A supplier of automation equipment to machine builders needs a six-axis robot arm with a hollow wrist and a slim two-finger gripper. Its customers build the arm into cells that load and unload machine tools. Many take the gripper off and fit their own tool, whose hoses must run inside the wrist, where they can't snag. A cell stands still if the arm does, so any motor must come out without dismantling the arm.

The arm bolts to a floor plate with M16 anchors on a 260 mm square. The supplier's cabinet gives six 200 V servo outputs, 24 V DC and air at 6 bar. The cells are indoors, at 0 to 45 °C, with oil mist and dust. ISO 10218-1 applies, and the three large axes must be stopped mechanically if the control fails.

The maker has a general machine shop with sheet metal work, welding, moulding, gear cutting, printing and painting, and buys from foundries, forges, extruders and drive makers.

| Target | Value |
|---|---|
| Volume | 3,000 a year |
| Payload, tool included | 12 kg, centred up to 60 mm ahead of the flange and 50 mm off its axis |
| Reach, first axis to wrist centre | 1,440 mm |
| Speed | at least 200°/s on the three large axes, 400°/s in the wrist |
| First axis | at least ±150° |
| Repeatability | 0.05 mm |
| Tool flange | 62 mm spigot, 50 mm bore, eight M4 and a 4 mm pin on a 56 mm circle |
| Passage for tool lines, elbow to flange | 40 mm |
| Forearm width | at most 200 mm |
| Gripper | pieces to 10 mm and 0.3 kg |
| Mass without cabinet | at most 180 kg |
| Position kept with power off | 1 year |
| Sealing | IP54 |
| Factory cost without cabinet | at most €9,000 |

---

## What full stretch asks of six drives

I set the shoulder 155 mm ahead of the first axis, the lower arm at 614 mm, and the wrist centre 200 mm above and 640 mm ahead of the elbow. Stretched out, that reaches 155 + 614 + √(200² + 640²) = 1,440 mm. The flange is 100 mm beyond the wrist centre, so the load's centre lies up to √(160² + 50²) = 168 mm from it.

At the shoulder the load pulls with 12 × 9.81 × 1.452 = 171 N m. The links beyond it, about 54 kg at a mean 0.63 m, add some 334 N m. Link masses are estimates until castings are weighed.

| Axis | Must hold, N m | Rated, N m | Drive | Speed, °/s |
|---|---|---|---|---|
| S, turret | none, it is vertical | 575 | 2.2 kW, cycloidal | 260 |
| L, shoulder | 505 | 580 | 2.2 kW, cycloidal | 230 |
| U, elbow | 185 | 245 | 1 kW, cycloidal | 260 |
| R, forearm roll | 21 | 45 | 400 W, hypoid 60:1 | 470 |
| B, wrist bend | 21 | 26 | 150 W, strain wave 80:1 | 470 |
| T, flange | 6 | 13 | 150 W, spur and hypoid 48:1 | 700 |

L's rating is the motor's: 7.2 N m × 101 × 0.8. U's is its reducer's limit. B's motor turns at 470 × 80 / 6 = 6,270 rpm, close to its limit of 6,500.

## Where the drives sit

| Question | Chosen | Alternative, and why it loses |
|---|---|---|
| First axis | Solid reducer, harness looped round it | A hollow reducer passes the cables, but is a second, dearer type. Now S and L share one motor and one reducer, 6,000 a year of each. The cost aim decides. |
| Elbow drive | At the elbow | A rod from the shoulder would take 7.5 kg × 9.81 × 0.614 = 45 N m off L. L carries that already, and the rod adds pivots and limits the elbow's swing. |
| Roll gearing | Hypoid pair round a hollow shaft | A hollow strain wave unit would be sized by its bore, not by 21 N m, and priced accordingly. |
| Wrist drives | Two motors in the forearm, with belts | Nested shafts from behind the elbow would surround the tool's lines and enlarge the roll bearing, already 80 mm in bore. |

The roll shaft and the flange have 50 mm bores. The pinion's axis passes 34 mm under the roll axis. Between roll shaft and wrist the forearm is a channel, open below, whose roof is 22 mm above the axis; that sets the clear passage at 44 mm.

## Stopping a runaway

At the drive's peak of 1,500 N m, the turret's dog meets a steel finger at 174 mm radius with 8.6 kN. The finger is 30 × 20 mm and loaded 46 mm above its pocket: 8,600 × 46 / (30 × 20² / 6) = 198 MPa, under the 225 MPa at which steel of this thickness yields. A faster blow folds it, and it is replaced; at full speed, or if the drive still pushes, the dog can slip over it. L and U stop on M20 screw heads in polyurethane sleeves.

## Iron inboard, aluminium outboard

The lower arm's waist is about 94 × 63 mm with 7 mm walls. After its rounding, the section modulus is near 38,000 mm³, so 1,500 N m gives about 40 MPa, where common ductile iron yields at 250; fatigue at the edges of the arm's two windows is still to be worked out. Stiffness matters more than strength, and ductile iron is over twice as stiff as aluminium.

Beyond the elbow, mass decides. The elbow casting, an estimated 7 kg in aluminium, would weigh about 19 kg in iron. The extra 12 kg at 0.72 m is 85 N m, more than L has spare.

| Pieces | Material | Process, and what it asks |
|---|---|---|
| Base | grey iron | sand cast with two cores, milled |
| Turret, lower arm, motor base | ductile iron | sand cast, machined; 3 mm of stock on fitted faces |
| Elbow, forearm and wrist housings | A356, T6 | gravity die cast with sand cores; draft of about 1 to 1.5° |
| Roll and bend shafts, wrist hubs, tool flange | C45 | turned, ground at bearings |
| Turn shaft, two small gears | 16MnCr5 | turned, hobbed, case hardened |
| Seal ring | 100Cr6 | turned, hardened, ground |
| Retainers, roll cap, tool adapter | 6061-T6 | turned |
| Gear lid, fingers; tool bar | 6061-T6 | laser cut and milled; sawn and milled |
| Lid, connector plate, hose guard, motor plates; forearm covers | DC01; 5052 | laser cut, the guard bent |
| Elbow cover, shoulder cap | PC-ABS | moulded, 2.5 to 3 mm walls |
| Gaskets, finger pads | NBR | die cut |
| Stop block | S235 | sawn, milled |
| Battery board | FR4 | etched, populated |

At 3,000 a year, permanent moulds suit the three aluminium housings. High-pressure die casting would endanger their sand cores. The two plastic covers repay a mould. Sheet metal stays on the laser.

Motors, reducers, hypoid sets, bearings, seals, belts, connectors and the air gripper are bought.

## Leads across the joints

Three trunks lie in 14 mm spring guards between the reducer's pedestal (radius 79 mm) and the drum wall (139 mm). They double back in a loop that rolls as S turns. Where it doubles back, the bend is at least (128 − 27.5) / 2 = 50 mm in radius, over three guard diameters.

They end at a plug block in the turret. From there the arm's leads run up the lower arm in an outside hose, which spares the shoulder and elbow reducers a hollow centre. At the roll joint those of the wrist wind loosely round the shaft, with slack for ±200°. The battery board feeds the encoders when the cabinet is off: a 2.4 Ah cell at 0.12 mA lasts 20,000 h.

## A gripper that comes off

The gripper's jaws open 16 mm and press with 40 N each. Adapter, bar and gripper leave as one unit after four M4 screws, once the air tube is freed.

## Building and servicing it

The order runs outward: base, S reducer, turret, S motor, L reducer, lower arm, L motor, elbow, roll shaft, forearm. The forearm's root screws are driven through its empty fork. Then the wrist, built on the bench, goes in and two hubs pin it. Wrist motors, belts, leads and covers follow.

Each motor comes out from its own side or cover. The S motor lifts out of its well. Every motor lead has a plug. A two-pin gauge in 4 mm holes restores each axis's zero.

## Check against the brief

| Target | Verdict |
|---|---|
| 3,000 a year | The processes suit it; machine hours for 12 arms a working day are to be worked out |
| Payload | Drive torque suffices to hold it on estimated masses, L using 505 of 580 N m; what acceleration takes, and heat above the motors' usual 40 °C rating, must be added to the sum; the tilting load on the reducers' bearings is still to be checked against their ratings |
| Reach | Met: 1,440 mm |
| Speed | Met: slowest large axis 230°/s, slowest wrist axis 470°/s |
| First axis | Met: ±170° |
| Repeatability | To be tested. Encoders sit on the motors only, so backlash in the R and T gears goes unseen |
| Base and flange patterns | Met: 18 mm holes for M16 on a 260 mm square; 62 mm spigot, 50 mm bore, eight M4 and a 4 mm pin on a 56 mm circle |
| Cabinet's supplies | Met for the 200 V motors, 24 V brakes and 6 bar gripper; the buyer must be asked for the encoders' 5 V and a valve for the gripper |
| Tool passage | Met with the wrist straight: 44 mm, less the gripper's 4 mm air tube if that stays; how far the wrist can bend with a full bundle is to be tested. The channel's open underside needs a cover or straps, not in the model yet, or lines can sag out and snag |
| Forearm width | Met: 168 mm over screw heads |
| Gripper | Met: pieces to 12 mm and 0.4 kg, whose 3.9 N is held at rest by 2 × 40 × 0.1 = 8 N at an oily friction of 0.1; grip on oily pieces to be tested |
| Mass | Estimates run from 151 to 165 kg; to be weighed |
| Position kept | Met by calculation: over 2 years |
| Motor exchange | Met, with the arm propped first, as the brakes sit in the motors; unpropped, it falls |
| IP54, 0 to 45 °C | To be tested. The covers over leads and belts have gaskets, and an O-ring in the roll retainer's spigot closes the 0.3 mm slit that is left under its flange. The forearm's EPDM cable entry swells in oil and must become NBR; the PC-ABS covers need a trial in the cells' oil |
| ISO 10218-1 | Not met yet. S, L and U have hard stops, but the stop on S can't be set to a narrower swing, which the standard asks for, nor surely hold a runaway, above all one whose drive still pushes; those on L and U are to be worked out, and the rest is to be assessed |
| Cost | Not costed; bought parts and castings are to be priced against the €9,000 before release. Shared S and L drives, the solid reducer and the hypoid roll gear serve it |

Three weak spots stay open. The outside hose can snag: its sweep is to be checked in the buyer's cells, and the guard lengthened if it catches. Stops need renewal after a crash at speed, and the manual must forbid a restart before that. The bend unit's M3 threads in the wrist are only 5.8 mm deep: I have yet to work out their hold at B's peak of 57 N m, and must thicken the ear if it falls short.

Besides the changes named in the table, three jobs come next. The model below has none of them yet, and all three hold up its release:

1. Give the base's drum bosses for bolt-on stops that narrow S's swing; the casting gets heavier.
2. Strengthen S's stop: folded by 50°, past which the dog slips over it, the finger takes 225 × (30 × 20² / 4) × 0.87 = 590 J at its yield stress. Only the steel's hardening as it bends could bring that to the 730 J of a runaway at full speed, and a drive still pushing adds 8.6 kN × 35 mm = 300 J. Work out the same for L and U, and strengthen them if they fall short.
3. Add locking pins at shoulder and elbow, sized for at least 505 and 185 N m, to hold the arm while the L or U motor is out. A dead motor can't drive the arm to its pin, so the arm is slung and eased there with the brake released; forearm and wrist are still propped for the motors of R, B and T.

design.py (build123d, millimetres) builds the pieces and their assembly, and ends with product, the parts list, where each made piece names the folder of its shop programs. Its other words: bodies: what moves as one, the first standing still; joins: how the copies of a body hold; joints: a tree, each at 0 in the pose drawn; stops: copies that meet at the end of a range; couples: gears, screws, belts and cables; cables: drawn only; order: each copy with the way it comes from, and how far; show: about six seconds of the product at work; stands: false if it is held, hung or bolted down; mounted: what a wall, door or bench holds; carries: the load of its use; yearly: how many are made in a year; spec: the ratings, loads, sizes and flows of such a product; drives: what moves each axis; tools: tool points with their payload. Part 1 of 5:

FILE: design.py
"""Six-axis hollow-wrist robot arm, 12 kg payload and 1440 mm reach, with a slim two-finger gripper."""
import functools
import math
from bisect import bisect
from collections import namedtuple
from itertools import accumulate

from build123d import *


# ---------------------------------------------------------------- axes and pose
SHOULDER_X, SHOULDER_Z = 155, 450
LOWER_ARM = 614  # L axis to U axis
ELBOW_RISE = 200  # U axis to R axis
FOREARM = 640  # U axis to B axis, along R
WRIST = 100  # B axis to the flange's face
POSE_L, POSE_U, POSE_B = 19, 0, 25  # forward and down from an upright lower arm and a level forearm
RANGES = {"S": (-170, 170), "L": (-90, 155), "U": (-150, 85), "R": (-200, 200), "B": (-150, 150), "T": (-455, 455)}

# ---------------------------------------------------------------- shop sizes
DRAFT = 1.5  # on cast and moulded walls
SHUT_OFF = 4  # the lean of faces on which a mould's halves shut
STOCK = 3  # on cast faces that are machined
EDGE_BREAK = 0.3  # round milled faces that a hand meets; it is cut but not drawn
LEAD_IN, RING_LEAD_IN = 0.5, 2.5  # chamfer of seats, spigots and shaft ends; depth of the 30 degree one that a reducer's O-ring slides down
SLIP, WIDE_SLIP = 0.04, 0.16  # a pilot is this much under its bore; the second for made ones over 100
SNUG, CUP_FIT, TIGHT = 0.008, 0.012, 0.03  # interference of a ball bearing's ring, of a drawn cup (N6), and of a pin
CLOSE = 0.01  # a ground journal is this much under a crossed roller bearing's bore
SMALL_SNUG, SMALL_SLIP = 0.004, 0.006  # the wrist hubs' small bearings: tight on the shaft (k5), sliding in the seat (H6)
NIP, FLOAT = 0.3, 0.5  # gap that lets screws clamp a bearing's ring and not the face beside it; end play of a free bearing
R_SHIM, T_SHIM, PINION_SHIM = 0.5, 0.3, 0.2  # chosen at assembly: the backlash of R and of T, and how deep the T pinion stands
PITCH = {3: 0.5, 4: 0.7, 5: 0.8, 6: 1, 8: 1.25, 10: 1.5, 12: 1.75, 20: 2.5}
TAP_DRILL = {3: 2.5, 4: 3.3, 5: 4.2, 6: 5, 8: 6.8, 10: 8.5, 12: 10.2, 20: 17.5}
CLEARANCE = {3: 3.4, 4: 4.5, 5: 5.5, 6: 6.6, 8: 9, 10: 11}
CAP_HEAD = {3: (5.5, 2.5), 4: (7, 3), 5: (8.5, 4), 6: (10, 5), 8: (13, 6), 10: (16, 8), 20: (30, 17)}  # ISO 4762: across, key
BUTTON_HEAD = {3: (5.7, 1.65, 2), 4: (7.6, 2.2, 2.5), 5: (9.5, 2.75, 3), 8: (14, 4.4, 5)}  # ISO 7380: across, high, key
PIN_D, PIN_L = 5, 14  # one dowel each clocks the motor base and the forearm
DIAMOND_D, DIAMOND_LAND, DIAMOND_WAIST = 4.98, 1, 3.6  # a diamond pin clocks each reducer's case and carrier; its head gives 0.1 either way toward the pilot
DIAMOND_L, DIAMOND_FIT = 15, 0.012  # it is shut in between two blind holes; the interference of its shank (n6)
MARK_D, MARK_DEPTH = 4, 5  # each axis is at zero when a two-pin gauge enters the reamed holes on both sides of its joint
GASKET_T, GASKET_GAP = 1, 0.8  # under the covers: as cut, and as squeezed

# ---------------------------------------------------------------- bought drives, their insides
Servo = namedtuple("Servo", "frame corner flange pilot pilot_h pcd screw body stator brake end cap cap_h shaft shaft_l key tap")
MAIN_SERVO = Servo(130, 165, 12, 110, 6, 145, 8, 124, 96, 34, 10, 76, 10, 22, 40, 6, 6)  # S and L
ELBOW_SERVO = Servo(100, 130, 10, 80, 3, 115, 6, 96, 72, 26, 6, 64, 14, 16, 36, 5, 5)  # U
ROLL_SERVO = Servo(60, 80, 6, 50, 3, 70, 4, 58, 66, 20, 6, 48, 14, 14, 22, 5, 3)  # R
WRIST_SERVO = Servo(40, 54, 6, 30, 2.5, 46, 4, 40, 68, 24, 4, 38, 14, 8, 12, 0, 3)  # B and T: a flat for the key
Reducer = namedtuple("Reducer", "od flange pilot length pcd screw carrier carrier_pcd carrier_screw bore gear_l")
MAIN_REDUCER = Reducer(170, 16, 140, 68, 156, 8, 110, 84, 10, 38, 62)  # S and L
ELBOW_REDUCER = Reducer(133, 14, 113, 62, 123, 5, 90, 66, 8, 30, 55)  # U
CASE_SCREWS, CARRIER_SCREWS = 12, 9
CARRIER_PROUD, CARRIER_PILOT, CASE_FLANGE = 8, 4, 14  # from the carrier's face: the case, the link's face, the case's flange
GEAR_GAP, PILOT_GAP = 6, 2  # motor flange to input gear; its sleeve is cut back to stay this clear of a high pilot
MAIN_RATIO, ELBOW_RATIO, ROLL_RATIO, BEND_RATIO, TURN_RATIO = 101, 108, 60, 80, 40
Bearing = namedtuple("Bearing", "bore od width")
ROLL_BEARING, ROLL_TAIL_BEARING = Bearing(80, 120, 16), Bearing(60, 78, 10)
FLANGE_BEARING, EAR_BEARING = Bearing(70, 86, 8), Bearing(30, 42, 7)
HUB_BEARING, PULLEY_BEARING, NEEDLE = Bearing(10, 19, 5), Bearing(8, 19, 6), Bearing(6, 10, 6)
PINION_BEARING, THRUST_BEARING = Bearing(10, 22, 6), Bearing(6, 19, 12)
ROLL_SEAL, TAIL_SEAL, FLANGE_SEAL, TUBE_SEAL, HUB_SEAL = Bearing(90, 110, 8), Bearing(60, 72, 8), Bearing(75, 85, 5), Bearing(54, 62, 4), Bearing(10, 17, 4)
PASSAGE = 50  # free bore through R and T
DAMPER_D, DAMPER_THREAD, DAMPER_SINK, DAMPER_TAP = 40, 20, 4, 34  # a buffer sleeve on the head of a cap screw, which is sunk so that its thread takes no shear
PLUG_THREAD, PLUG_L, PLUG_HEAD, PLUG_SINK = 8, 6, 12, 4.5
HOSE_D, HOSE_GROMMET = 32, 38
ORING_CORD, CASE_CORD, CARRIER_RING, RING_SEAT_H = 2, 3, 50, 1.5  # the ring on a carrier's face lies in a recess of its link
SPIGOT_CORD, SPIGOT_RING, SPIGOT_GROOVE = 1.5, 2.5, (2.4, 2)  # O-rings in the spigots of roll cap and both retainers: cord, and inside under the bore; their groove: under the bore, and wide
CLIP_REACH, CLIP_WALL, CLIP_FOOT, LEAD_CLIP = 8, 1.5, 2.5, 17  # cable clamps: screw to loop, band, foot, and the opening for the arm's leads
Shell = namedtuple("Shell", "wide high engaged proud")  # of a harness plug
POWER_SHELL, FLAT_SHELL = Shell(20, 30, 10, 16), Shell(8, 19, 8, 14)  # 40 A contacts stand 6.5 apart and small ones 3, each in its own chamber
CODE_PITCH, CODE_RIB, GUIDE_PIN = 4, (1.2, 2), 3  # each socket's rib stands at a place of its own, and only its plug has the groove for it; a pin keeps the flat plugs out of the large sockets

# ---------------------------------------------------------------- base
FOOT, FOOT_H, FOOT_R = 300, 18, 14
ANCHOR_PITCH, ANCHOR_D, DOWEL_X, DOWEL_D = 260, 18, 98, 12
DRUM_R, DRUM_TOP, DRUM_WALL, DRUM_BAND = 148, 163, 9, 146
BOX_BACK, BOX_HALF, BOX_TOP, BOX_WALL = -282, 96, 142, 8
BOX_MOUTH, BOX_FRAME = (156, 94), 18  # opening behind the connector plate
PILASTER, PILASTER_PAD = (-160, -100, 103), (-156, -106, 112, 126)  # from, to, half width; the same for the pad on it, and its top
S_STOP, S_STOP_SIZE, S_STOP_SCREW = (-184, 78), (45, 20, 100), -15  # the floor of the stop block's pocket in x and z
S_FINGER, S_STOP_FOOT, S_PAD = 30, 38, (26, 24, 4)  # the width of the finger that bends, the height of the foot beside it, and its buffers
S_TROUGH_Z, S_TROUGH = 126, (33, 80)  # the room into which the finger folds
S_STOP_BOSS, S_STOP_RIB = (-230, 34, 68), (-208, -144, 120)  # round the pocket: back, half width, underside; its rib to the box's sides: from, to, underside there
PEDESTAL_R, PEDESTAL_RIM, BASE_FLOOR = 79, 88, 20
S_CARRIER_Z = 154
S_SEAT_Z = S_CARRIER_Z - CASE_FLANGE - MAIN_REDUCER.flange
SHEET, PANEL_T = 3, 4  # covers, plates and the hose guard; the connector plate
S_DRAIN_SINK = 1.5  # the spot face under the outlet's plug
S_DRAIN_R, S_FILL_R = 64, 77  # the grease's way down the pedestal to its outlet in the foot, and its inlet beside the S motor
DRUM_SEAL_D, DRUM_SEAL_H = 282, 4  # the dust seal in the drum's rim
PANEL_Z, PANEL_SIZE, PANEL_SCREW = 80, (188, 120), (174, 106)
Bulkhead = namedtuple("Bulkhead", "x size cut screws")
SOCKETS = [Bulkhead(-58, (43, 113, 29), (35, 82), (32, 103)), Bulkhead(2, (43, 93, 29), (35, 60), (32, 83))]  # housings of size 16 B for power and 10 B for signals
SOCKET_LEVERS = 57  # their width over the locking levers
AIR_INLET, AIR_THREAD, EARTH_SCREW = (52, 20), 12, (52, -14)  # on the plate
BASE_EARTHS = [(-220, 72, 42), (-220, 52, 42)]  # on a boss in the connector box
LOOP_D, LOOPS = 14, [(98, 128), (112, 133), (126, 141)]  # the harness's three spring guards round the S reducer: radius, and height of the upper run
LOOP_START, LOOP_BIGHT = 222, 325  # the angles at which they join the ring, and turn back
LOOP_CLIP_AT, LOOP_PAD = (-46, -64), (70, 150, -76, -36)  # their two clamps, back along the tangent, and the pad under these
BOARD_X, BOARD_SIZE, BOARD_SCREW, BOARD_T, STANDOFF = 52, (48, 84), (40, 76), 1.6, 30
CELL_X, CELL_PEGS, CELL_PEG_D = -12, (12, 46.5), 2.6  # the AA holder on the board

# ---------------------------------------------------------------- turret
TURRET_Z, DISC_TOP, WELL_R, WELL_WALL, WELL_TOP = 166, 204, 90, 8, 352
S_MOTOR_Z = 190
MOTOR_BASE_D, MOTOR_BASE_PILOT, MOTOR_BASE_PCD, MOTOR_BASE_FLOOR = 216, 184, 200, 170
TRAY_NEAR, TRAY_FAR, TRAY_FRONT, TRAY_BACK, TRAY_R = -175, 118, 40, -233, 283  # the cable box in plan
TRAY_TOP, TRAY_LOW, TRAY_HEEL, TRAY_WALL, TRAY_RIM, TRAY_LID_X = 276, 180, 218, 8, 18, -22
TRAY_SCREWS = [(-32, -166), (-100, -166), (-164, -166), (-213, -75), (-223, 20), (-194, 108), (-110, 109), (-32, 109)]
TRAY_DRAINS = [(-66, -144), (-150, -116), (-206, 0), (-150, 94)]  # they also hold the casting on the mill, and are plugged
TRAY_CLIP, LID_EARTH = (-75, -114, 229), (-112, -66)  # boss for the leads' clamp; the lid's earth screw
TRAY_EARTHS = [(x, y, 220) for x, y in ((-104, -72), (-108, -94), (-128, -124), (-128, -146))]  # bosses for the earth wires of base, lid, elbow and lower arm
RISER, RISER_SLOT, RISER_PAD = (-122, 0, 214), (28, 80, 12), (46, 116)  # the harness comes up through a slot that passes its plugs
RISER_GRIP, RISER_SCREW, TRUNK_PITCH = (190, 204), 96, 23  # the clamp in it holds the guards between these heights
JUNCTION, JUNCTION_SIZE, JUNCTION_MIDDLE, JUNCTION_SCREW = (-185, 0, 227), (28, 182, 36), -7, 138  # the harness's plug block stands on two bosses of the box's floor
PORTS = {"B": (-90, FLAT_SHELL, -1), "T": (-77, FLAT_SHELL, 1), "R": (-64, FLAT_SHELL, 0), "U": (-2 * TRUNK_PITCH, POWER_SHELL, -0.5),  # its sockets: y, shell, code
         "Signal": (-TRUNK_PITCH, POWER_SHELL, 2.5), "Arm power": (0, POWER_SHELL, -1.5), "Main power": (TRUNK_PITCH, POWER_SHELL, 0.5),
         "S": (2 * TRUNK_PITCH, POWER_SHELL, -2.5), "L": (3 * TRUNK_PITCH, POWER_SHELL, 1.5)}
WELL_ENTRIES, ENTRY_SIZE = (150, 128), 20  # the angles at which the S and L leads leave the box, each in a square grommet
TRAY_BOSSES = [(-160, 264), (-160, 220)]  # x, z on the near rear corner
HOSE_OUT = (-146, 238)  # y, z on the cable box's front
JOINT_FACE = 70  # the fixed hubs of L and U end this far from the middle plane
CARRIER_Y = -76
SHOULDER_R, L_MOTOR_Y = 94, 16
# z, y0, y1, x0, x1, fullness
UPRIGHT = [(186, -124, 118, -10, 146, 2.6), (215, -120, 114, -10, 174, 2.6), (250, -104, 106, -5, 191, 2.8), (320, -70, 90, 15, 221, 3.2),
           (370, -64, 72, 55, 240, 3.4), (410, -62, 40, 70, 243, 3.4), (440, -60, 10, 74, 240, 3.4)]
UPRIGHT_ROOM = [(206, -96, 96, 10, 152, 2.6), (250, -86, 92, 10, 179, 2.8), (300, -62, 82, 25, 200, 3), (348, -46, 64, 45, 216, 3.2)]
SCOOP = [(104, 336, 8), (92, 312, 8), (146, 262, 10), (170, 326, 8)]  # recess under the shoulder: x, z, corner radius
SCOOP_Y = -58
L_DAMPER_R, L_DAMPER_ANGLE = 116, 166  # from the L axis, and from upright
LOW_BOSS = (176, -77, 292, 13)  # under the damper: x, y, z, radius
S_DOG, S_DOG_ROOT = (186, 13, 204), (156, 30)  # reach, half width, top; reach and half width of its root
FRONT_LUG = (214, 62, 226, 246)  # reach, far side, from and to in z
EYEBOLTS = [(6, -112, 272), (6, 103, 272), (SHOULDER_X, -24, 552)]  # M12 for a three-leg sling, round the centre of mass of the upright, folded arm
DISC_PAD = (62, 112, -140, 214)  # from and to in x, near side, top
DISC_RIB = (44, 124, -122, 226)  # the same for the rib above it

# ---------------------------------------------------------------- lower arm
ARM_FACE, ARM_HUB_Y, ARM_TOP_Y, ARM_TOP_R, ARM_WALL = -72, -106, -104, 70, 7
ARM_RECESS, ARM_TOP_RECESS, ARM_WEB = 124, 90, 20  # the recesses for the screw heads, and what is left under them
# z, near and far side from the middle plane, back, front, fullness (front, back), parting
ARM_ROWS = [(20, 78, 102, -82, 82, (4, 4), 0), (60, 81, 122, -73, 66, (4, 4), 0), (100, 89, 146, -73, 44, (4, 4), 0), (170, 103, 170, -78, 21, (3.5, 4.5), 0),
            (300, 115, 178, -81, 13, (3, 4.5), 0), (390, 115, 176, -79, 12, (3, 4.5), 0), (470, 106, 162, -71, 19, (3.5, 4.5), 0),
            (540, 90, 135, -63, 41, (4, 4), 0), (580, 82, 113, -59, 55, (4, 4), 0), (604, 78, 100, -57, 57, (4, 4), 0)]
ARM_WINDOWS = [(-12, 128, 46, 62), (-26, 500, 48, 84)]  # x, z, wide, long
# Lugs for the dampers, at both ends of L and of U: front, back, from and to in z. Their reach, and the backward one of L
ARM_LUGS = [(0, 36, 88, 134), (0, 132, -6, 38), (6, 28, LOWER_ARM - 112, LOWER_ARM - 64), (0, 108, LOWER_ARM - 26, LOWER_ARM + 8)]
JACK = (50, 260)  # the thread that pushes the arm off the L carrier, and holds the shoulder's cap: radius, angle
CAP_H, CAP_WALL, CAP_PLAY = 13.5, 2.5, 0.5
CAP_GATE_FLAT = 0.6  # the gate's stub lies on a flat of the rim, clear of the arm
CAP_SLEEVE = (8.2, 10)  # it takes the screw's load off the plastic
ARM_TOOLING = [(-20, 144), (-4, 144), (-26, 474), (-26, 492)]  # threads behind the windows that hold the casting on the mill
SADDLE = (-73, 3, 254, 320, 194)  # back, front, from and to in z, how far out
GUARD_Y, GUARD_LEG, GUARD_BEND, GUARD_SCREW_Y, GUARD_SCREW_PITCH = -234, 55, 16, -186, 42
SADDLE_EARTH_X = -8  # the earth screw under the guard

# ---------------------------------------------------------------- elbow housing and R axis
ELBOW_R, U_MOTOR_Y, NECK_HALF, NECK_WALL = 80, 8, 44, 7
NECK = [(28, -50, 20), (192, 114, 20), (192, 170, 20), (50, 170, 20), (-14, 52, 20)]  # x, z, corner radius
NECK_ROOM = [(89, 11, 13), (170, 92, 13), (170, 118, 13), (22, 118, 13), (7, 90, 13), (0, 0, -75)]
CHAMBER_ROOM = [(100, 138, 12), (128, 114, 12), (172, 120, 12), (172, 237, 12), (110, 237, 12), (100, 224, 12)]
BARREL_R, BARREL_BACK, BARREL_FRONT, BARREL_ROOM = 73, 14, 212, 60
CHAMBER = [(94, 138, 14), (126, 108, 14), (176, 114, 14), (196, 142, 14), (196, 218, 14), (172, 244, 14), (108, 244, 14), (94, 226, 14)]
CHAMBER_Y = -102
COVER_Y, COVER_WALL, COVER_FLANGE, COVER_FILLET = -174, 3, 4, 1.6
COVER_FOOT = [(98, 140, 14), (127, 113, 14), (168, 118, 14), (176, 142, 14), (176, 204, 14), (160, 220, 14), (110, 220, 14), (98, 208, 14)]
COVER_TOP = [(103, 142, 14), (129, 119, 14), (162, 124, 14), (170, 144, 14), (170, 186, 14), (156, 198, 14), (112, 198, 14), (103, 190, 14)]
HOSE_IN, HOSE_IN_ANGLE, HOSE_IN_Y = (103, 116), 47, -122  # where the hose meets the cover, and its slope
HOOD_PAD = [(69, 120, 9), (115, 87, 9), (126, 108, 12), (94, 136, 11)]  # the chamber's face goes on under the hose, and two screws clamp it there
COVER_SCREWS = [(106, 247), (152, 247), (199, 200), (199, 140), *[pad[:2] for pad in HOOD_PAD[:2]]]
HOOD_RIB = (104, 100, 9)  # from the pad down to the damper: x, z, half width
RIDGE_X, RIDGE_HALF, RIDGE_TOP, RIDGE_PITCH = (84, 152), 48, 280, 64  # pads for a wire feeder or valves
U_DAMPER = (92, 20)  # x, z
ELBOW_LUGS = [[(-48, 50, 16), (-66, 66, 11)], [(28, -56, 16), (40, -72, 9)]]  # on the hub's back and underside
U_LEAD, R_LEAD = (112, 96), (-86, 208)  # lead holes: x, z in the neck; y, z in the chamber's back
U_GROMMET, R_GROMMET = 32, 20  # each passes its motor's plug
CHAMBER_CLIP, CHAMBER_EARTHS = (136, 121), [(174, 154), (174, 186)]  # lugs for the leads' clamp and the earth screws
BREAK, BREAK_SCREW, BREAK_SIZE, BREAK_DROP = (138, 214), 24, (38, 24, 18), 24  # the harness's break in the chamber: its screws, and its block under them
BREAK_PORTS = {"T": -12, "B": 0, "air": 12}
R_OFFSET = 34  # of the hypoid pinion, under the R axis
R_MOTOR = (46, -74, ELBOW_RISE - R_OFFSET)  # on the pinion's axis
R_CARTRIDGE_T, R_CARTRIDGE_L = 7, 21  # the pinion's own bearings, between housing and motor
R_PARTITION, R_SEAL_X = (91, 110), 96  # the wall and seal that keep the gear's grease from the leads
R_FILL, R_VENT = (50, 62, 166), (80, 254)  # its inlet, across from the pinion, and its outlet
R_GEAR_X, R_GEAR_D, R_GEAR_RIM, R_GEAR_W, R_GEAR_PCD = 50, 104, 84, 26, 72  # from the tips of its teeth
R_TOOTH, R_GEAR_CONE = 2.8, 1.3  # their height, and how far they fall away outward
R_BEARING_X, R_WAIST = 190, 56
R_RETAINER_T, R_RETAINER_PCD, R_CAP_D, R_CAP_T, R_CAP_PCD = 10, 133, 104, 6, 92
ROOT_X, ROOT_PILOT, ROOT_WALL, ROOT_PCD, ROOT_FACE_D = 224, 4, 20, 66, 78
ROLL_LEADS, ROLL_EARTH, ROLL_TIE_X, ROLL_TIE_TURN = [(0, 4), (60, 6), (120, 6)], (49, 3), 174, -5  # angle and size of air line, B lead and T lead, and of the earth wire; their tie
LEAD_D, LEAD_SLOT = 9, (9.5, 22, 4.5)  # between the root's screws: the air line's hole, and the slots that pass the leads' flat plugs

# ---------------------------------------------------------------- forearm
FORE_HALF, FORE_RIM, FORE_FLOOR, FORK_HALF, FORK_R = 78, 5.5, 61, 54, 57
FORE_SIDE = [(262, -22, 14), (470, -266, -230), (FOREARM, 0, FORK_R), (420, -324, 400), (284, 56, 20), (278, 20, 30)]  # x, z, radius; hollow where negative
FORE_SCREWS = [(272, 62), (357, 69), (432, 69), (510, 63), (600, 54), (688, 14), (668, -42), (587, -41), (511, -32), (439, -29), (345, -29), (257, -24)]
ROOT_R, ROOT_CONE = 72, (322, 50)
CHANNEL_HALF, CHANNEL_ROOF, SLOT_X, SLOT_L, ROOF_WALL = 48, 22, 421, 110, 7
BAY = [(262, 31, 5), (409, 31, 5), (409, 63.5, 5), (300, 60, 8.5)]  # the motors' room
BAY_MOUTH = (36, 72, 48)  # where the leads rise into it: long, wide, top
FORE_TOOLING = [(280, -8), (440, -10), (480, 40), (570, -10)]  # holes through both cheeks that hold the casting on the mill, and are plugged
FORE_EARTH = (281, 12)  # earth screw under the near cover
WRIST_MOTOR_Z, BELT_PITCH, PULLEY_TEETH, BELT_TEETH = 47, 5, 20, {"B": 122, "T": 148}
BELT_W, BELT_MID, PULLEY_FACE, PULLEY_FLANGE, PULLEY_FLANGE_T = 9, 7, 10, 35, 0.6  # the belts run clear over the motors' screw heads
PLATE_HALF, PLATE_DROP, PLATE_SCREW, PLATE_SLOT = 23, 46, (15, 36), 8  # motor plates
HUB_D, HUB_T, HUB_PILOT, HUB_L, HUB_PCD = 62, 4, 34, 19, 50
SHAFT_END, SHAFT_END_L, SHAFT_FLAT, WAVE_SEAT = 8, 8, 3.2, 4.5  # where a pulley or the wave generator sits

# ---------------------------------------------------------------- wrist
EAR_R, EAR_IN, WRIST_HALF, NOSE_BACK, NOSE_X, NOSE_FRONT, NOSE_HIGH, NOSE_CORNER = 51, 26, 52, 31, 70, 84, 58, 16
BEND_UNIT_D, BEND_UNIT_Y, BEND_UNIT_PCD, BEND_UNIT_RING = 90, 35, 81, 64
GEAR_MODULE, GEAR_TEETH, GEAR_W, GEAR_FLOOR, GEAR_LID, GEAR_LID_T = 1, (20, 36, 24), 6, 38, 45, 8
GEAR_LID_SCREWS = [(-36, 20), (-22, -34), (22, 34), (26, -41), (62, -44)]
GEAR_LID_PIN = (-38, -12)  # with the idler's pin it locates the lid
T_PINION = (47.5, -32)  # x, z of the hypoid pinion's axis
T_PINION_HEAD = ((19, -27), (16, -14))  # across its teeth, at y
THRUST_Y, THRUST_SPACER, THRUST_PLUG = 31, 4.5, 20  # its thrust bearing in the far ear, and the spacer and fine-threaded plug that clamp it
T_GEAR_X, T_GEAR_CONE, T_TOOTH = 56, 0.8, 2  # the ring's tooth roots at their inner end, how far they fall away outward, and the teeth's height
T_GEAR_D, T_GEAR_RIM, T_GEAR_PCD, T_BEARING_X = 79, 68, 62, 72
T_RETAINER_D, T_RETAINER_T, T_RETAINER_PCD = 103, 11, 95
FLANGE_MARK_PCD, NOSE_MARK = 68.5, (60, 45)  # the zero marks of T, in the flange's shoulder, and by radius and angle in a corner of the nose
FLANGE_SPIGOT, FLANGE_SPIGOT_H, FLANGE_PCD, FLANGE_TUBE_X = 62, 4, 56, 35
WRIST_PLUGS = [(4, -36.5), (58, -16)]  # x, y on top: the grease goes in at the spur gears, through the pinion's open bearing, and out at the ring
NOSE_SLOT, BELLY = (77, -18, 24), (33, 63, 48)  # on top: x, y, long; under the pinion: from and to in x, how deep

# ---------------------------------------------------------------- gripper, along the T axis from the flange's face
ADAPTER_D, ADAPTER_T, STUB_D, STUB_L, AIR_WAY = 68, 5, 44, 26, 10
BAR_END, BAR_W, BAR_T, BAR_HEAD, BAR_HEAD_W, BAR_SCREW_PITCH = 138, 40, 30, 64, 50, 28
BAR_WINDOW, BAR_POCKET, TONGUE_END, TONGUE_T = (104, 46, 22), (48, 24, 26, 4), 196, 8  # window and pocket: middle, long, wide, deep
BAR_PIN_PITCH = 20
GRIPPER_W, GRIPPER_T, GRIPPER_END, RAIL_W, RAIL_L, STROKE = 44, 22, 214, 56, 14, 8
GRIPPER_SCREWS = [(-13, 158), (13, 158), (-13, 184), (13, 184)]
GRIPPER_RIB = (152, 192, 4, 10)  # on both flanks: from, to, high, wide
FINGER_TIP, FINGER_W, FINGER_T, JAW_L, FINGER_SCREWS = 340, 22, 8, 28, (225, 236)
FINGER_LIP, FINGER_LEAD_IN, PAD_L, PAD_T, PAD_PROUD = (8, 1.5), 2, 24, 2, 0.3  # lip: long, and thinner on each face; the rubber pads


# ================================================================ places and features
WAYS = {"+X": (1, 0, 0), "-X": (-1, 0, 0), "+Y": (0, 1, 0), "-Y": (0, -1, 0), "+Z": (0, 0, 1), "-Z": (0, 0, -1)}
UP = (Align.CENTER, Align.CENTER, Align.MIN)
DOWN = (Align.CENTER, Align.CENTER, Align.MAX)
FLIP = Rot(180, 0, 0)


def at(x, y, z, out="+Z"):
    """A place on a face; its z points out of the metal."""
    return Location(Plane((x, y, z), {"+X": (0, 1, 0), "-X": (0, -1, 0)}.get(out, (1, 0, 0)), WAYS[out]))


def polar(r, angle):
    return r * math.cos(math.radians(angle)), r * math.sin(math.radians(angle))


def ring(place, pcd, count, first=0, step=None):
    return [place * Pos(*polar(pcd / 2, first + k * (step or 360 / count))) for k in range(count)]


def corners(place, wide, high):
    return [place * Pos(u * wide / 2, v * high / 2) for u in (-1, 1) for v in (-1, 1)]


def lifted(places, by):
    return [p * Pos(0, 0, by) for p in places]


def flipped(places):
    return [p * FLIP for p in places]


# A round step, milled from rise above its floor. free: what is open already; mouth: the height of its lead-in, if it is a fit. sealed: an O-ring enters it.
Seat = namedtuple("Seat", "place d rise free mouth sealed", defaults=(0, 0, False))
# A round face behind a wall, cut through the wall's bore; place looks away from the wall.
BackFace = namedtuple("BackFace", "place d rise bore")
# A milled flat; with no corner radius it is open on all sides.
Flat = namedtuple("Flat", "place length width rise radius", defaults=(0,))
# Holes from their mouths. kind: drill, sink (flat-bottomed), ream, jig ream (to its floor), tap or tap through. rise: rough metal above the mouth. fine: a fine thread's pitch.
# spare: how far the drill goes past a blind thread, where the floor has no room for three pitches.
Holes = namedtuple("Holes", "places d depth kind rise fine spare", defaults=("drill", 0, 0, 0))


def pitch_of(holes):
    return holes.fine or PITCH[holes.d]


def drill_size(holes):
    if "tap" in holes.kind:
        return holes.d - holes.fine if holes.fine else TAP_DRILL[holes.d]
    return round(holes.d - 0.2, 1) if "ream" in holes.kind else holes.d


def drilled_depth(holes):
    return holes.depth + ((holes.spare or 3 * pitch_of(holes)) if holes.kind == "tap" else 1.5 * (holes.kind == "ream"))


def lead_in(seat):
    """How wide and how deep a seat's chamfer is."""
    return (RING_LEAD_IN * math.tan(math.radians(30)), RING_LEAD_IN) if seat.sealed else (LEAD_IN, LEAD_IN)


def cutter(feature):
    """What a feature takes away, standing on the origin."""
    if isinstance(feature, Flat):
        with BuildPart() as flat:
            with BuildSketch():
                RectangleRounded(feature.length, feature.width, feature.radius) if feature.radius else Rectangle(feature.length, feature.width)
            extrude(amount=feature.rise)
        return flat.part
    r = feature.d / 2
    if isinstance(feature, BackFace):
        return tube(0, feature.d, 0, feature.rise)
    if isinstance(feature, Seat):
        wide, deep = lead_in(feature)
        lead = [(r, feature.mouth - deep), (r + wide, feature.mouth), (r + wide, feature.rise)] if feature.mouth else [(r, feature.rise)]
        return revolved([(0, 0), (r, 0), *lead, (0, feature.rise)])
    core = drill_size(feature) / 2 if feature.kind in ("tap", "ream") else 0
    tip = [(0, -drilled_depth(feature)), (core, -drilled_depth(feature)), (core, -feature.depth)] if core else [(0, -feature.depth)]
    return revolved([*tip, (r, -feature.depth), (r, feature.rise), (0, feature.rise)])


def machine(features):
    """Cuts seats, flats and holes from the part that is being built."""
    for feature in features:
        tool = cutter(feature)
        add([place * tool for place in (feature.places if isinstance(feature, Holes) else [feature.place])], mode=Mode.SUBTRACT)


def revolved(points):
    """A solid about z from (radius, z) corners."""
    points = [p for k, p in enumerate(points) if p != points[k - 1]]
    with BuildPart() as solid:
        with BuildSketch(Plane.XZ):
            with BuildLine():
                Polyline(*points, close=True)
            make_face()
        revolve(axis=Axis.Z)
    return solid.part


def tube(bore, od, z0, z1):
    return revolved([(bore / 2, z0), (od / 2, z0), (od / 2, z1), (bore / 2, z1)])


# A turned piece from z = start: each step is (diameter, up to z). groove: (bore that its O-ring seals, z of its middle).
Turned = namedtuple("Turned", "start outside inside groove", defaults=((), None))


def step_line(start, steps, way):
    """The (radius, z) corners along the outside (way 1) or the bore (way -1), with every sharp edge chamfered."""
    points, radii = [], [d / 2 for d, _ in steps]
    for k, (r, z0, z1) in enumerate(zip(radii, [start] + [z for _, z in steps], [z for _, z in steps])):
        drops = [way * (r - radii[n]) if 0 <= n < len(steps) else 9 for n in (k - 1, k + 1)]
        a, b = [min(LEAD_IN, round(drop / 3, 1), round((z1 - z0) / 3, 1)) if drop > 0 and r else 0 for drop in drops]
        points += [(r - way * a, z0), (r, z0 + a), (r, z1 - b), (r - way * b, z1)]
    return [p for k, p in enumerate(points) if k == 0 or p != points[k - 1]]


def turned(piece):
    inside = piece.inside or [(0, piece.outside[-1][1])]
    solid = revolved(step_line(piece.start, piece.outside, 1) + step_line(piece.start, inside, -1)[::-1])
    if piece.groove:
        (bore, z), (under, wide) = piece.groove, SPIGOT_GROOVE
        solid -= tube(bore - under, bore + 1, z - wide / 2, z + wide / 2)
    return solid


def outline(circles, inset=0):
    """A face whose edge runs anticlockwise round (x, y, radius) circles; a negative radius makes a hollow."""
    circles = [(Vector(x, y), r - inset) for x, y, r in circles]
    runs = []
    for (a, ra), (b, rb) in zip(circles, circles[1:] + circles[:1]):
        out = (b - a).normalized().rotate(Axis.Z, -math.degrees(math.acos((ra - rb) / (b - a).length)))
        runs.append((a + out * ra, b + out * rb, out))
    edges = []
    for (start, end, out), (after, _, _) in zip(runs, runs[1:] + runs[:1]):
        edges += [Edge.make_line(start, end), Edge.make_tangent_arc(end, out.rotate(Axis.Z, 90), after)]
    return Face(Wire(edges))


def oblong(x0, x1, y0, y1, r):
    return [(x0 + r, y0 + r, r), (x1 - r, y0 + r, r), (x1 - r, y1 - r, r), (x0 + r, y1 - r, r)]


def drafted(face, front, back=0, edge=0, plane=Plane.XZ, draft=DRAFT):
    """A face on the parting, drawn out with draft along the plane's normal and against it, its far edges rounded."""
    with BuildPart() as block:
        for reach, side in ((front, plane * face), (back, -(plane * face))):
            if reach:
                add(Solid.extrude_taper(side, side.normal_at() * reach, draft))
        if edge:
            ends = block.faces().filter_by(plane).filter_by(lambda f: abs(plane.to_local_coords(f.center()).Z) > 1)
            fillet(ends.edges(), edge)
    return block.part


def ridged(solid, limits, plane=Plane.XZ):
    """A round solid whose flat ends get their draft: limits are from and to, both ways on the parting."""
    return solid & drafted(outline(oblong(*limits, 5)), DRUM_R + 2, DRUM_R + 2, plane=plane, draft=1)


def section(x, y0, y1, z0, z1, n, mid, slope):
    """The outline across X at x: y0 to y1 wide at height mid, z0 to z1 high. n: 2 an ellipse, 6 nearly square. Both halves lean in from mid by slope."""
    y, half, edges = (y0 + y1) / 2, (y1 - y0) / 2, []
    for high, power in zip((z1 - mid, z0 - mid), n):
        lean = min(slope * abs(high), 0.6 * half)
        turns = [k * math.pi / 400 for k in range(401)]
        rise = [abs(math.sin(t)) ** (2 / power) if 0 < k < 400 else 0 for k, t in enumerate(turns)]
        fine = [Vector(x, y + (half - lean * r) * math.copysign(abs(math.cos(t)) ** (2 / power), math.cos(t)), mid + high * r) for t, r in zip(turns, rise)]
        run = [0, *accumulate((b - a).length for a, b in zip(fine, fine[1:]))]
        spots = [(bisect(run, s := run[-1] * k / 12) - 1, s) for k in range(1, 12)]
        points = [fine[0], *(fine[i] + (fine[i + 1] - fine[i]) * ((s - run[i]) / (run[i + 1] - run[i])) for i, s in spots), fine[-1]]
        ways = [Vector(0, -lean, way * high).normalized() * (run[-1] / 12) for way in (1, -1)]
        edges.append(Edge.make_spline(points, ways, parameters=list(range(13)), scale=False))
    return Wire(edges)


def even(rows, count=16):
    """Rows at even steps, on curves that pass through the given ones and never overshoot them."""
    flat = [(*r[:5], *(r[5] if isinstance(r[5], tuple) else (r[5], r[5])), r[6]) for r in rows]
    steps = [math.hypot(b[0] - a[0], max(abs(v - u) for u, v in zip(a[1:5], b[1:5]))) for a, b in zip(flat, flat[1:])]
    rates = [[(v - u) / h for u, v in zip(a, b)] for a, b, h in zip(flat, flat[1:], steps)]
    slopes = [rates[0], *([2 * p * q / (p + q) if p * q > 0 else 0 for p, q in zip(a, b)] for a, b in zip(rates, rates[1:])), rates[-1]]
    out = []
    for i in range(count):
        s, k = i * sum(steps) / (count - 1), 0
        while k < len(steps) - 1 and s > steps[k]:
            s, k = s - steps[k], k + 1
        t, h = s / steps[k], steps[k]
        r = [(1 + 2 * t) * (1 - t) ** 2 * a + t * (1 - t) ** 2 * h * p + t * t * (3 - 2 * t) * b + t * t * (t - 1) * h * q for a, b, p, q in zip(flat[k], flat[k + 1], slopes[k], slopes[k + 1])]
        out.append((*r[:5], (r[5], r[6]), r[7]))
    return out


def body(rows, plane, wall=0):
    """A smooth solid along the plane's x through rows (x, y0, y1, z0, z1, fullness, parting); with wall, the room inside it."""
    rows = even([(x, y0 + wall, y1 - wall, z0 + wall, z1 - wall, n, mid) for x, y0, y1, z0, z1, n, mid in rows])
    return Solid.make_loft([plane * section(*row, math.tan(math.radians(1.4 * DRAFT))) for row in rows])


def gear_face(teeth, backlash=0.08):
    """Involute teeth of 20 degrees, one of them on +x."""
    pitch_r, pressure = teeth * GEAR_MODULE / 2, math.radians(20)
    base_r, tip_r, root_r = pitch_r * math.cos(pressure), pitch_r + GEAR_MODULE, pitch_r - 1.25 * GEAR_MODULE
    involute = lambda angle: math.tan(angle) - angle
    half = lambda r: math.degrees((math.pi * GEAR_MODULE / 2 - backlash) / (2 * pitch_r) + involute(pressure) - involute(math.acos(min(1, base_r / r))))
    low, edges = max(base_r, root_r + 0.2), []
    for k in range(teeth):
        flank = lambda r, side, n=k: polar(r, n * 360 / teeth + side * half(r))
        edges += [Edge.make_line(flank(root_r, -1), flank(low, -1)), Edge.make_three_point_arc(flank(low, -1), flank(pitch_r, -1), flank(tip_r, -1)),
                  Edge.make_three_point_arc(flank(tip_r, -1), flank(tip_r, 0), flank(tip_r, 1)), Edge.make_three_point_arc(flank(tip_r, 1), flank(pitch_r, 1), flank(low, 1)),
                  Edge.make_line(flank(low, 1), flank(root_r, 1)), Edge.make_line(flank(root_r, 1), flank(root_r, -1, k + 1))]
    return Face(Wire(edges))


def pin_hole(place, d=PIN_D, depth=PIN_L / 2 + 1, slip=False, kind="ream"):
    """For a dowel: it is pressed into one piece, and slips into the other."""
    return Holes([place], d + 0.02 * slip, depth, kind)


def case_pin(carrier, reducer):
    return carrier * Pos(reducer.pcd / 2, 0, -CASE_FLANGE - reducer.flange)


def carrier_pin(carrier, reducer):
    return carrier * Rot(0, 0, 180 / CARRIER_SCREWS) * Pos(reducer.carrier_pcd / 2, 0)


def zero_marks(*places):
    return Holes(list(places), MARK_D, MARK_DEPTH, "jig ream")


def damper_seat(face, kind, depth):
    """A spot face, the close counterbore for the screw's head, and its thread."""
    under_head = face * Pos(0, 0, -DAMPER_SINK)
    return [Seat(face, DAMPER_D + 12, STOCK + 1), Seat(under_head, CAP_HEAD[DAMPER_THREAD][0] + 0.2, DAMPER_SINK), Holes([under_head], DAMPER_THREAD, depth, kind, DAMPER_SINK)]


def case_seats(carrier, reducer, motor_face, servo):
    """The seats and threads for a reducer in a hub, and for its motor on the hub's other side."""
    seat, sunk = carrier * Pos(0, 0, -CASE_FLANGE - reducer.flange), CASE_FLANGE + reducer.flange + CARRIER_Y + JOINT_FACE
    deep, wall = reducer.length - CASE_FLANGE - reducer.flange + 2, motor_face.position.Y - CARRIER_Y - reducer.length - 2
    return [Seat(seat * Pos(0, 0, sunk), reducer.od + 36, STOCK + 1, reducer.od - 10), Seat(seat, reducer.od + 3, sunk, reducer.pilot - 12),
            Seat(seat * Pos(0, 0, -deep), reducer.pilot, deep, servo.pilot - 12, deep, True), pin_hole(case_pin(carrier, reducer)),
            Holes(ring(seat, reducer.pcd, CASE_SCREWS, 15), reducer.screw, 2 * reducer.screw + 3, "tap"),
            Seat(motor_face * Pos(0, 0, -wall - 1), servo.pilot, wall + 1, servo.pilot - 12, wall + 1),
            Holes(ring(motor_face, servo.pcd, 4, 45), servo.screw, 2 * servo.screw, "tap")]


def grease_port(mouth, depth):
    """A sunk plug, and the way from it into the grease room."""
    seat = [mouth * Pos(0, 0, -PLUG_SINK)]
    return [Holes([mouth * Pos(0, 0, 1.5)], PLUG_HEAD + 2, PLUG_SINK + 1.5, "sink"), Holes(seat, PLUG_THREAD, PLUG_L + 1, "tap"), Holes(seat, 5, depth - PLUG_SINK, "sink")]


def ring_recess(face):
    """For the O-ring that closes a reducer carrier's face inside its screws."""
    return Seat(face * Pos(0, 0, -RING_SEAT_H), CARRIER_RING + 2 * ORING_CORD, RING_SEAT_H)


def hub_casting(reducer, motor_y, servo):
    """The rough hollow of such a hub, along its z from the middle plane toward the reducer."""
    seat, floor, slope = -CARRIER_Y - CASE_FLANGE - reducer.flange + STOCK, -CARRIER_Y - reducer.length - 2 + STOCK, math.tan(math.radians(DRAFT))
    mouth, bore, pilot, top, back = reducer.od / 2 - 1, reducer.pilot / 2 - 2.5, servo.pilot / 2 - 3.5, JOINT_FACE + 40, -motor_y - 60
    return revolved([(0, back), (pilot - back * slope, back), (pilot, 0), (pilot + floor * slope, floor), (bore - (seat - floor) * slope, floor), (bore, seat),
                     (mouth - 1, seat), (mouth + (top - seat) * slope - 1, top), (0, top)])


def hub_outside(r, front, back, edge=5):
    """A round hub along z, with draft both ways from z = 0."""
    return drafted(Face(Wire.make_circle(r)), front, back, edge, Plane.XY)


# ================================================================ base
S_CARRIER = at(0, 0, S_CARRIER_Z)
S_SEAT = at(0, 0, S_SEAT_Z)
S_POCKET = MAIN_REDUCER.length - CASE_FLANGE - MAIN_REDUCER.flange + 2
PANEL_SEAT = at(BOX_BACK, 0, PANEL_Z, "-X")
PANEL = PANEL_SEAT * Pos(0, 0, GASKET_GAP)
PANEL_HOLES = corners(PANEL_SEAT, *PANEL_SCREW) + ring(PANEL_SEAT, PANEL_SCREW[1], 2, 90)
S_STOP_SEAT = at(S_STOP[0], 0, S_STOP[1])
BOX_FLOOR, LOOP_FRAME = FOOT_H + BOX_WALL, Rot(0, 0, LOOP_START)
LOOP_CLIPS = [LOOP_FRAME * Pos(LOOPS[0][0] - LOOP_D / 2 - CLIP_WALL - CLIP_REACH, y, BOX_FLOOR) for y in LOOP_CLIP_AT]
ANCHORS = Holes(corners(at(0, 0, 0, "-Z"), ANCHOR_PITCH, ANCHOR_PITCH), ANCHOR_D, FOOT_H + 1)  # M16 anchors on a 260 square
ANCHOR_SEATS = Holes(corners(at(0, 0, FOOT_H), ANCHOR_PITCH, ANCHOR_PITCH), 34, 2, "sink")  # spot faces for their washers
BASE_DOWELS = Holes([at(x, -ANCHOR_PITCH / 2 - 6, 0, "-Z") for x in (-DOWEL_X, DOWEL_X)], DOWEL_D, FOOT_H + 1, "ream")
S_DRAIN, BASE_EARTH_SEATS = at(0, FOOT / 2 - S_DRAIN_SINK, FOOT_H / 2, "+Y"), [at(*spot, "-X") for spot in BASE_EARTHS]

BASE_CUTS = [
    Flat(at(0, 0, 0, "-Z"), FOOT + 4, FOOT + 4, STOCK),
    BASE_DOWELS,
    Holes(flipped(lifted(LOOP_CLIPS, -BOX_FLOOR)), 5, BOX_FLOOR, "tap through"),
    Seat(S_SEAT, 2 * PEDESTAL_RIM + 6, STOCK + 1, MAIN_REDUCER.pilot - 12),
    Seat(S_SEAT * Pos(0, 0, -S_POCKET), MAIN_REDUCER.pilot, S_POCKET, MAIN_REDUCER.pilot - 8, S_POCKET, True),
    pin_hole(case_pin(S_CARRIER, MAIN_REDUCER)),
    Seat(at(0, 0, DRUM_TOP - DRUM_SEAL_H), DRUM_SEAL_D, DRUM_SEAL_H + 1, 2 * (DRUM_R - DRUM_WALL) - 8),
    Holes(ring(S_SEAT, MAIN_REDUCER.pcd, CASE_SCREWS, 15), MAIN_REDUCER.screw, 17, "tap"),
    Flat(at(S_STOP[0] + (S_STOP_SIZE[0] - S_FINGER) / 2, 0, S_TROUGH_Z), *S_TROUGH, BOX_TOP - S_TROUGH_Z + 3, 8),
    Flat(S_STOP_SEAT, S_STOP_SIZE[0] + 26, S_STOP_SIZE[1] + 0.1, BOX_TOP + 11 - S_STOP[1], 10),  # its flanks take the blow, clear of its round ends
    Flat(PANEL_SEAT, 2 * BOX_HALF + 6, BOX_TOP - FOOT_H + 6, STOCK + 2),
    Holes(PANEL_HOLES, 5, 10, "tap"),
    Holes(lifted([S_DRAIN], S_DRAIN_SINK), PLUG_HEAD + 2, S_DRAIN_SINK, "sink"),
]
BASE_DRILLING = [Holes([S_DRAIN], PLUG_THREAD, PLUG_L + 1, "tap"), Holes([S_DRAIN], 6.5, FOOT / 2 - S_DRAIN_SINK - S_DRAIN_R + 3), Holes([at(0, S_DRAIN_R, S_SEAT_Z - S_POCKET)], 5.5, S_SEAT_Z - S_POCKET - FOOT_H / 2),
                 Holes(BASE_EARTH_SEATS, 4, 10, "tap"), Holes([S_STOP_SEAT * Pos(S_STOP_SCREW, 0)], 6, S_STOP[1] - S_STOP_BOSS[2], "tap through"), zero_marks(at(0, DRUM_R - 1.5, S_SEAT_Z, "+Y"))]


@functools.cache
def base_outside():
    parting, slope = Plane.XY.offset(FOOT_H), math.tan(math.radians(1))
    band_r = DRUM_R - (DRUM_BAND - FOOT_H) * slope
    with BuildPart() as base:
        add(drafted(outline(oblong(-FOOT / 2, FOOT / 2, -FOOT / 2, FOOT / 2, FOOT_R)), 0, FOOT_H + STOCK, plane=parting))
        add(revolved([(0, FOOT_H), (DRUM_R, FOOT_H), (band_r, DRUM_BAND), (band_r - 1.5, DRUM_BAND + 1.5), (band_r - 2, DRUM_TOP), (0, DRUM_TOP)]))
        add(drafted(outline(oblong(BOX_BACK - STOCK - 1.5, 0, -BOX_HALF, BOX_HALF, 6)), BOX_TOP - FOOT_H, 0, 3, parting, 1))  # connector box
        add(drafted(outline(oblong(*PILASTER[:2], -PILASTER[2], PILASTER[2], 8)), BOX_TOP + 10 - FOOT_H, 0, 4, parting, 1))
        add(drafted(outline(oblong(*PILASTER_PAD[:2], -PILASTER_PAD[2], PILASTER_PAD[2], 6)), PILASTER_PAD[3] - FOOT_H, 0, 3, parting, 1))
    return base.part


@functools.cache
def base_room():
    """The ring in which the harness loops, the reducer's pocket and the connector box."""
    inner, bore, seat = DRUM_R - DRUM_WALL, MAIN_REDUCER.pilot / 2 - STOCK, S_SEAT_Z + STOCK
    with BuildPart() as room:
        add(revolved([(0, S_SEAT_Z - S_POCKET), (bore, S_SEAT_Z - S_POCKET), (bore, seat), (PEDESTAL_RIM, seat), (PEDESTAL_RIM, seat - 29), (PEDESTAL_R, seat - 42),
                      (PEDESTAL_R, BASE_FLOOR + 6), (PEDESTAL_R + 6, BASE_FLOOR), (inner - 6, BASE_FLOOR), (inner, BASE_FLOOR + 6), (inner - 2, DRUM_TOP), (inner - 2, DRUM_TOP + 20), (0, DRUM_TOP + 20)]))
        with BuildSketch(Plane.YZ.offset(BOX_BACK + BOX_FRAME)):
            with Locations((0, PANEL_Z)):
                RectangleRounded(2 * (BOX_HALF - BOX_WALL - 1), BOX_TOP - FOOT_H - 2 * BOX_WALL, 8)
        extrude(amount=-PEDESTAL_RIM - 6 - BOX_BACK - BOX_FRAME)
        with BuildSketch(Plane.YZ.offset(BOX_BACK + BOX_FRAME)):
            with Locations((0, PANEL_Z)):
                RectangleRounded(*BOX_MOUTH, 5)
        extrude(amount=-BOX_FRAME - 12)
        extrude(Pos(0, 0, S_STOP_BOSS[2]) * outline(oblong(S_STOP_BOSS[0], -inner - 1, -S_STOP_BOSS[1], S_STOP_BOSS[1], 8)), amount=BOX_TOP - S_STOP_BOSS[2], dir=(0, 0, 1), mode=Mode.SUBTRACT)
        with BuildSketch(Plane.YZ.offset(S_STOP_RIB[0])):
            half = [(S_STOP_BOSS[1] - 8, S_STOP_BOSS[2] + 4), (BOX_HALF - BOX_WALL, S_STOP_RIB[2]), (BOX_HALF - BOX_WALL, BOX_TOP)]
            Polygon(*half, *[(-y, z) for y, z in half[::-1]], align=None)
        extrude(amount=S_STOP_RIB[1] - S_STOP_RIB[0], mode=Mode.SUBTRACT)
        extrude(LOOP_FRAME * outline(oblong(*LOOP_PAD, 4)), amount=BOX_FLOOR, dir=(0, 0, 1), mode=Mode.SUBTRACT)
        with Locations(*[(x, y - 8, z + 8) for x, y, z in BASE_EARTHS]):
            Box(18, 28, 28, align=(Align.MIN, Align.MIN, Align.MAX), mode=Mode.SUBTRACT)
        with Locations((0, 0, -STOCK - 1)):  # relief under the pedestal, with a rib for the grease's way
            Cone(PEDESTAL_R - 8, PEDESTAL_R - 12, S_SEAT_Z - S_POCKET - 8, align=UP)
            with Locations((0, S_DRAIN_R + 2)):
                Cylinder(10, S_SEAT_Z - S_POCKET - 4, align=UP, mode=Mode.SUBTRACT)
    return room.part


def make_base():
    with BuildPart() as base:
        add(base_outside())
        add(base_room(), mode=Mode.SUBTRACT)
        machine([*BASE_CUTS, *BASE_DRILLING, ANCHORS, ANCHOR_SEATS])
    return base.part


# ================================================================ turret
L_CARRIER = at(SHOULDER_X, CARRIER_Y, SHOULDER_Z, "-Y")
L_MOTOR = at(SHOULDER_X, L_MOTOR_Y, SHOULDER_Z, "+Y")
L_DAMPER = L_CARRIER * Pos(*polar(L_DAMPER_R, 90 - L_DAMPER_ANGLE), CARRIER_Y + JOINT_FACE)
L_VENT = at(SHOULDER_X, 7.5, SHOULDER_Z + SHOULDER_R + 1)  # grease outlet
TURRET_FOOT = at(0, 0, TURRET_Z, "-Z")
TRAY_HOLES = [at(x, y, TRAY_TOP) for x, y in TRAY_SCREWS]
TURRET_PIN = at(MOTOR_BASE_PCD / 2, 0, TURRET_Z, "-Z")
ENTRIES = [Rot(0, 0, angle) * Pos(WELL_R + WELL_WALL / 2, 0, TRAY_TOP - ENTRY_SIZE) for angle in WELL_ENTRIES]
JUNCTION_HOLES, RISER_HOLES = ring(at(*JUNCTION), JUNCTION_SCREW, 2, 90), ring(at(*RISER), RISER_SCREW, 2, 90)
TRAY_EARTH_SEATS = [at(*spot) for spot in TRAY_EARTHS]
EYEBOLT_SEATS = [Seat(at(*spot), 32, 5) for spot in EYEBOLTS]
TURRET_CUTS = [
    Flat(TURRET_FOOT * Pos(20, 0), 2 * DRUM_R + 46, 2 * DRUM_R + 6, STOCK + 4),
    Seat(TURRET_FOOT * Pos(0, 0, TURRET_Z - S_MOTOR_Z - 1), MOTOR_BASE_PILOT, S_MOTOR_Z + 1 - TURRET_Z, 2 * WELL_R - 2, S_MOTOR_Z + 1 - TURRET_Z),
    Holes(ring(TURRET_FOOT, MOTOR_BASE_PCD, CASE_SCREWS, 15), 8, 17, "tap", spare=2),
    pin_hole(TURRET_PIN),
    Flat(at(*RISER, "-Z") * Pos(0, 0, -1), *RISER_SLOT[:2], RISER[2] + 1 - TURRET_Z, RISER_SLOT[2]),
    Flat(at((TRAY_BACK - 20 + TRAY_LID_X) / 2, (TRAY_NEAR + TRAY_FAR) / 2, TRAY_TOP), TRAY_LID_X - TRAY_BACK + 20, TRAY_FAR - TRAY_NEAR + 70, 8, 32),
    Holes(TRAY_HOLES, 5, 10, "tap"),
    *[Flat(entry, WELL_WALL + 12, ENTRY_SIZE, ENTRY_SIZE + 1, 4) for entry in ENTRIES],
    *EYEBOLT_SEATS,
    Seat(L_MOTOR, MAIN_SERVO.corner + 4, STOCK + 1, MAIN_SERVO.pilot - 12),
    *case_seats(L_CARRIER, MAIN_REDUCER, L_MOTOR, MAIN_SERVO),
    *damper_seat(L_DAMPER, "tap", DAMPER_TAP),
    *grease_port(L_VENT, SHOULDER_R + 4 - MAIN_SERVO.pilot / 2),
]
TRAY_DRAINING = Holes([at(x, y, TRAY_HEEL + 20) for x, y in TRAY_DRAINS], CLEARANCE[6], TRAY_HEEL + 20 - TRAY_LOW)
TURRET_DRILLING = [TRAY_DRAINING, Holes([at(TRAY_FRONT, *HOSE_OUT, "+X")], HOSE_GROMMET, 18, "sink"), Holes([at(*TRAY_CLIP), *RISER_HOLES], 5, 10, "tap"), Holes(TRAY_EARTH_SEATS, 4, 10, "tap"),
                   Holes(JUNCTION_HOLES, 4, 10, "tap"), Holes([at(*spot) for spot in EYEBOLTS], 12, 23, "tap", spare=3),
                   zero_marks(at(0, DRUM_R - 1.5, TURRET_Z + 18, "+Y"), at(SHOULDER_X + SHOULDER_R + 0.5, -30, SHOULDER_Z, "+X"))]


def tray_plan(inset, front):
    """The cable box from above."""
    with BuildSketch() as plan:
        with Locations((TRAY_BACK + TRAY_R, 0)):
            Circle(TRAY_R - inset)
        with Locations((front, (TRAY_NEAR + TRAY_FAR) / 2)):
            Rectangle(TRAY_R + 50, TRAY_FAR - TRAY_NEAR - 2 * inset, align=(Align.MAX, Align.CENTER), mode=Mode.INTERSECT)
        fillet(plan.vertices(), max(14 - inset, 6))
    return plan.sketch


def tray_side(inset):
    """The cable box from the side: its underside rises toward the back."""
    top, back = TRAY_TOP - 0.5, TRAY_BACK - 30
    return outline([(back, TRAY_HEEL + 22, 18), (TRAY_FRONT - 18, TRAY_LOW + 16, 18), (TRAY_FRONT - 18, top - 18, 18), (back, top - 18, 18)], inset)


def tray_floor(x):
    """The height of the cable box's sloping floor."""
    back, front = tray_side(TRAY_WALL + 2).edges().filter_by(GeomType.LINE).sort_by(Axis.Y)[0].vertices().sort_by(Axis.X)
    return back.Y + (front.Y - back.Y) * (x - back.X) / (front.X - back.X)


@functools.cache
def turret_outside():
    along = Plane((0, 0, 0), (0, 0, 1), (0, 1, 0))  # the rows run up z, across x, and the parting is y = 0
    shoulder = at(SHOULDER_X, 0, SHOULDER_Z, "-Y")
    with BuildPart() as tray:
        extrude(Pos(0, 0, TURRET_Z) * tray_plan(0, TRAY_FRONT + 20), amount=TRAY_TOP)
        pad = outline(oblong(TRAY_BACK - 40, TRAY_LID_X, TRAY_TOP - 20, TRAY_TOP + STOCK + 2.5, 3))  # the lid's seat stands higher
        add(drafted(tray_side(0), -TRAY_NEAR + 5, TRAY_FAR + 5, draft=1) + drafted(pad, -TRAY_NEAR + 5, TRAY_FAR + 5, draft=1), mode=Mode.INTERSECT)
    disc = revolved([(0, TURRET_Z - 6), (DRUM_R - 2, TURRET_Z - 6), (DRUM_R - 2, DISC_TOP - 8), (DRUM_R - 4, DISC_TOP - 2), (DRUM_R - 10, DISC_TOP + 1), (0, DISC_TOP + 14)])
    with BuildPart() as turret:
        add(body([(z, x0, x1, y0, y1, n, 0) for z, y0, y1, x0, x1, n in UPRIGHT], along))
        with Locations(L_MOTOR * Pos(0, 0, STOCK)):  # cradle for the L motor
            Cone(SHOULDER_R - 8, SHOULDER_R - 2, 120, align=UP, mode=Mode.SUBTRACT)
        add(drafted(outline(SCOOP, -4), 0, 70 + SCOOP_Y + 60, 3, Plane.XZ.offset(130), 3), mode=Mode.SUBTRACT)
        add(shoulder * hub_outside(SHOULDER_R + 1, JOINT_FACE + STOCK, L_MOTOR_Y + STOCK - 0.5, 3))
        add(shoulder * Pos(*polar(L_DAMPER_R, 90 - L_DAMPER_ANGLE)) * hub_outside(DAMPER_D / 2 + 4, JOINT_FACE + 2, 0, 1))
        add(at(LOW_BOSS[0], 0, LOW_BOSS[2], "-Y") * hub_outside(LOW_BOSS[3] + 2, -LOW_BOSS[1], 0, 3))
        add(drafted(outline(oblong(SHOULDER_X - 17, SHOULDER_X + 17, SHOULDER_Z + 76, EYEBOLTS[2][2] + 2.5, 6)), 16 - EYEBOLTS[2][1], 0, 2))  # pad for an eyebolt
        add(shoulder * hub_casting(MAIN_REDUCER, L_MOTOR_Y, MAIN_SERVO), mode=Mode.SUBTRACT)
        add(ridged(disc, (-2 * DRUM_R, 2 * DRUM_R, TURRET_Z - STOCK - 1.5, TRAY_TOP)))
        add(tray.part)
        add(drafted(outline(oblong(DRUM_R - 30, S_DOG[0], TURRET_Z - 2, S_DOG[2], 5)), S_DOG[1], S_DOG[1], 2))  # dog for the hard stop of S
        add(drafted(outline(oblong(DRUM_R - 30, S_DOG_ROOT[0], TURRET_Z - 1.5, S_DOG[2] + 4, 5)), S_DOG_ROOT[1], S_DOG_ROOT[1], 2))
        add([drafted(outline(oblong(x - 11, x + 11, z - 10, z + 10, 8)), 6 - TRAY_NEAR, 0, 2, draft=1) for x, z in TRAY_BOSSES])
        add(drafted(outline(oblong(*DISC_RIB[:2], DISC_RIB[3] - 6, DISC_RIB[3] + 6, 5)), -DISC_RIB[2], 0, 2, draft=1))
        add(drafted(outline(oblong(DRUM_R - 40, FRONT_LUG[0], *FRONT_LUG[2:], 7)), 0, FRONT_LUG[1], 3))
        add(drafted(outline(oblong(*DISC_PAD[:2], DISC_TOP - 22, DISC_PAD[3] + 3, 7)), -DISC_PAD[2] - 14, 0, 2, draft=1))
    return turret.part
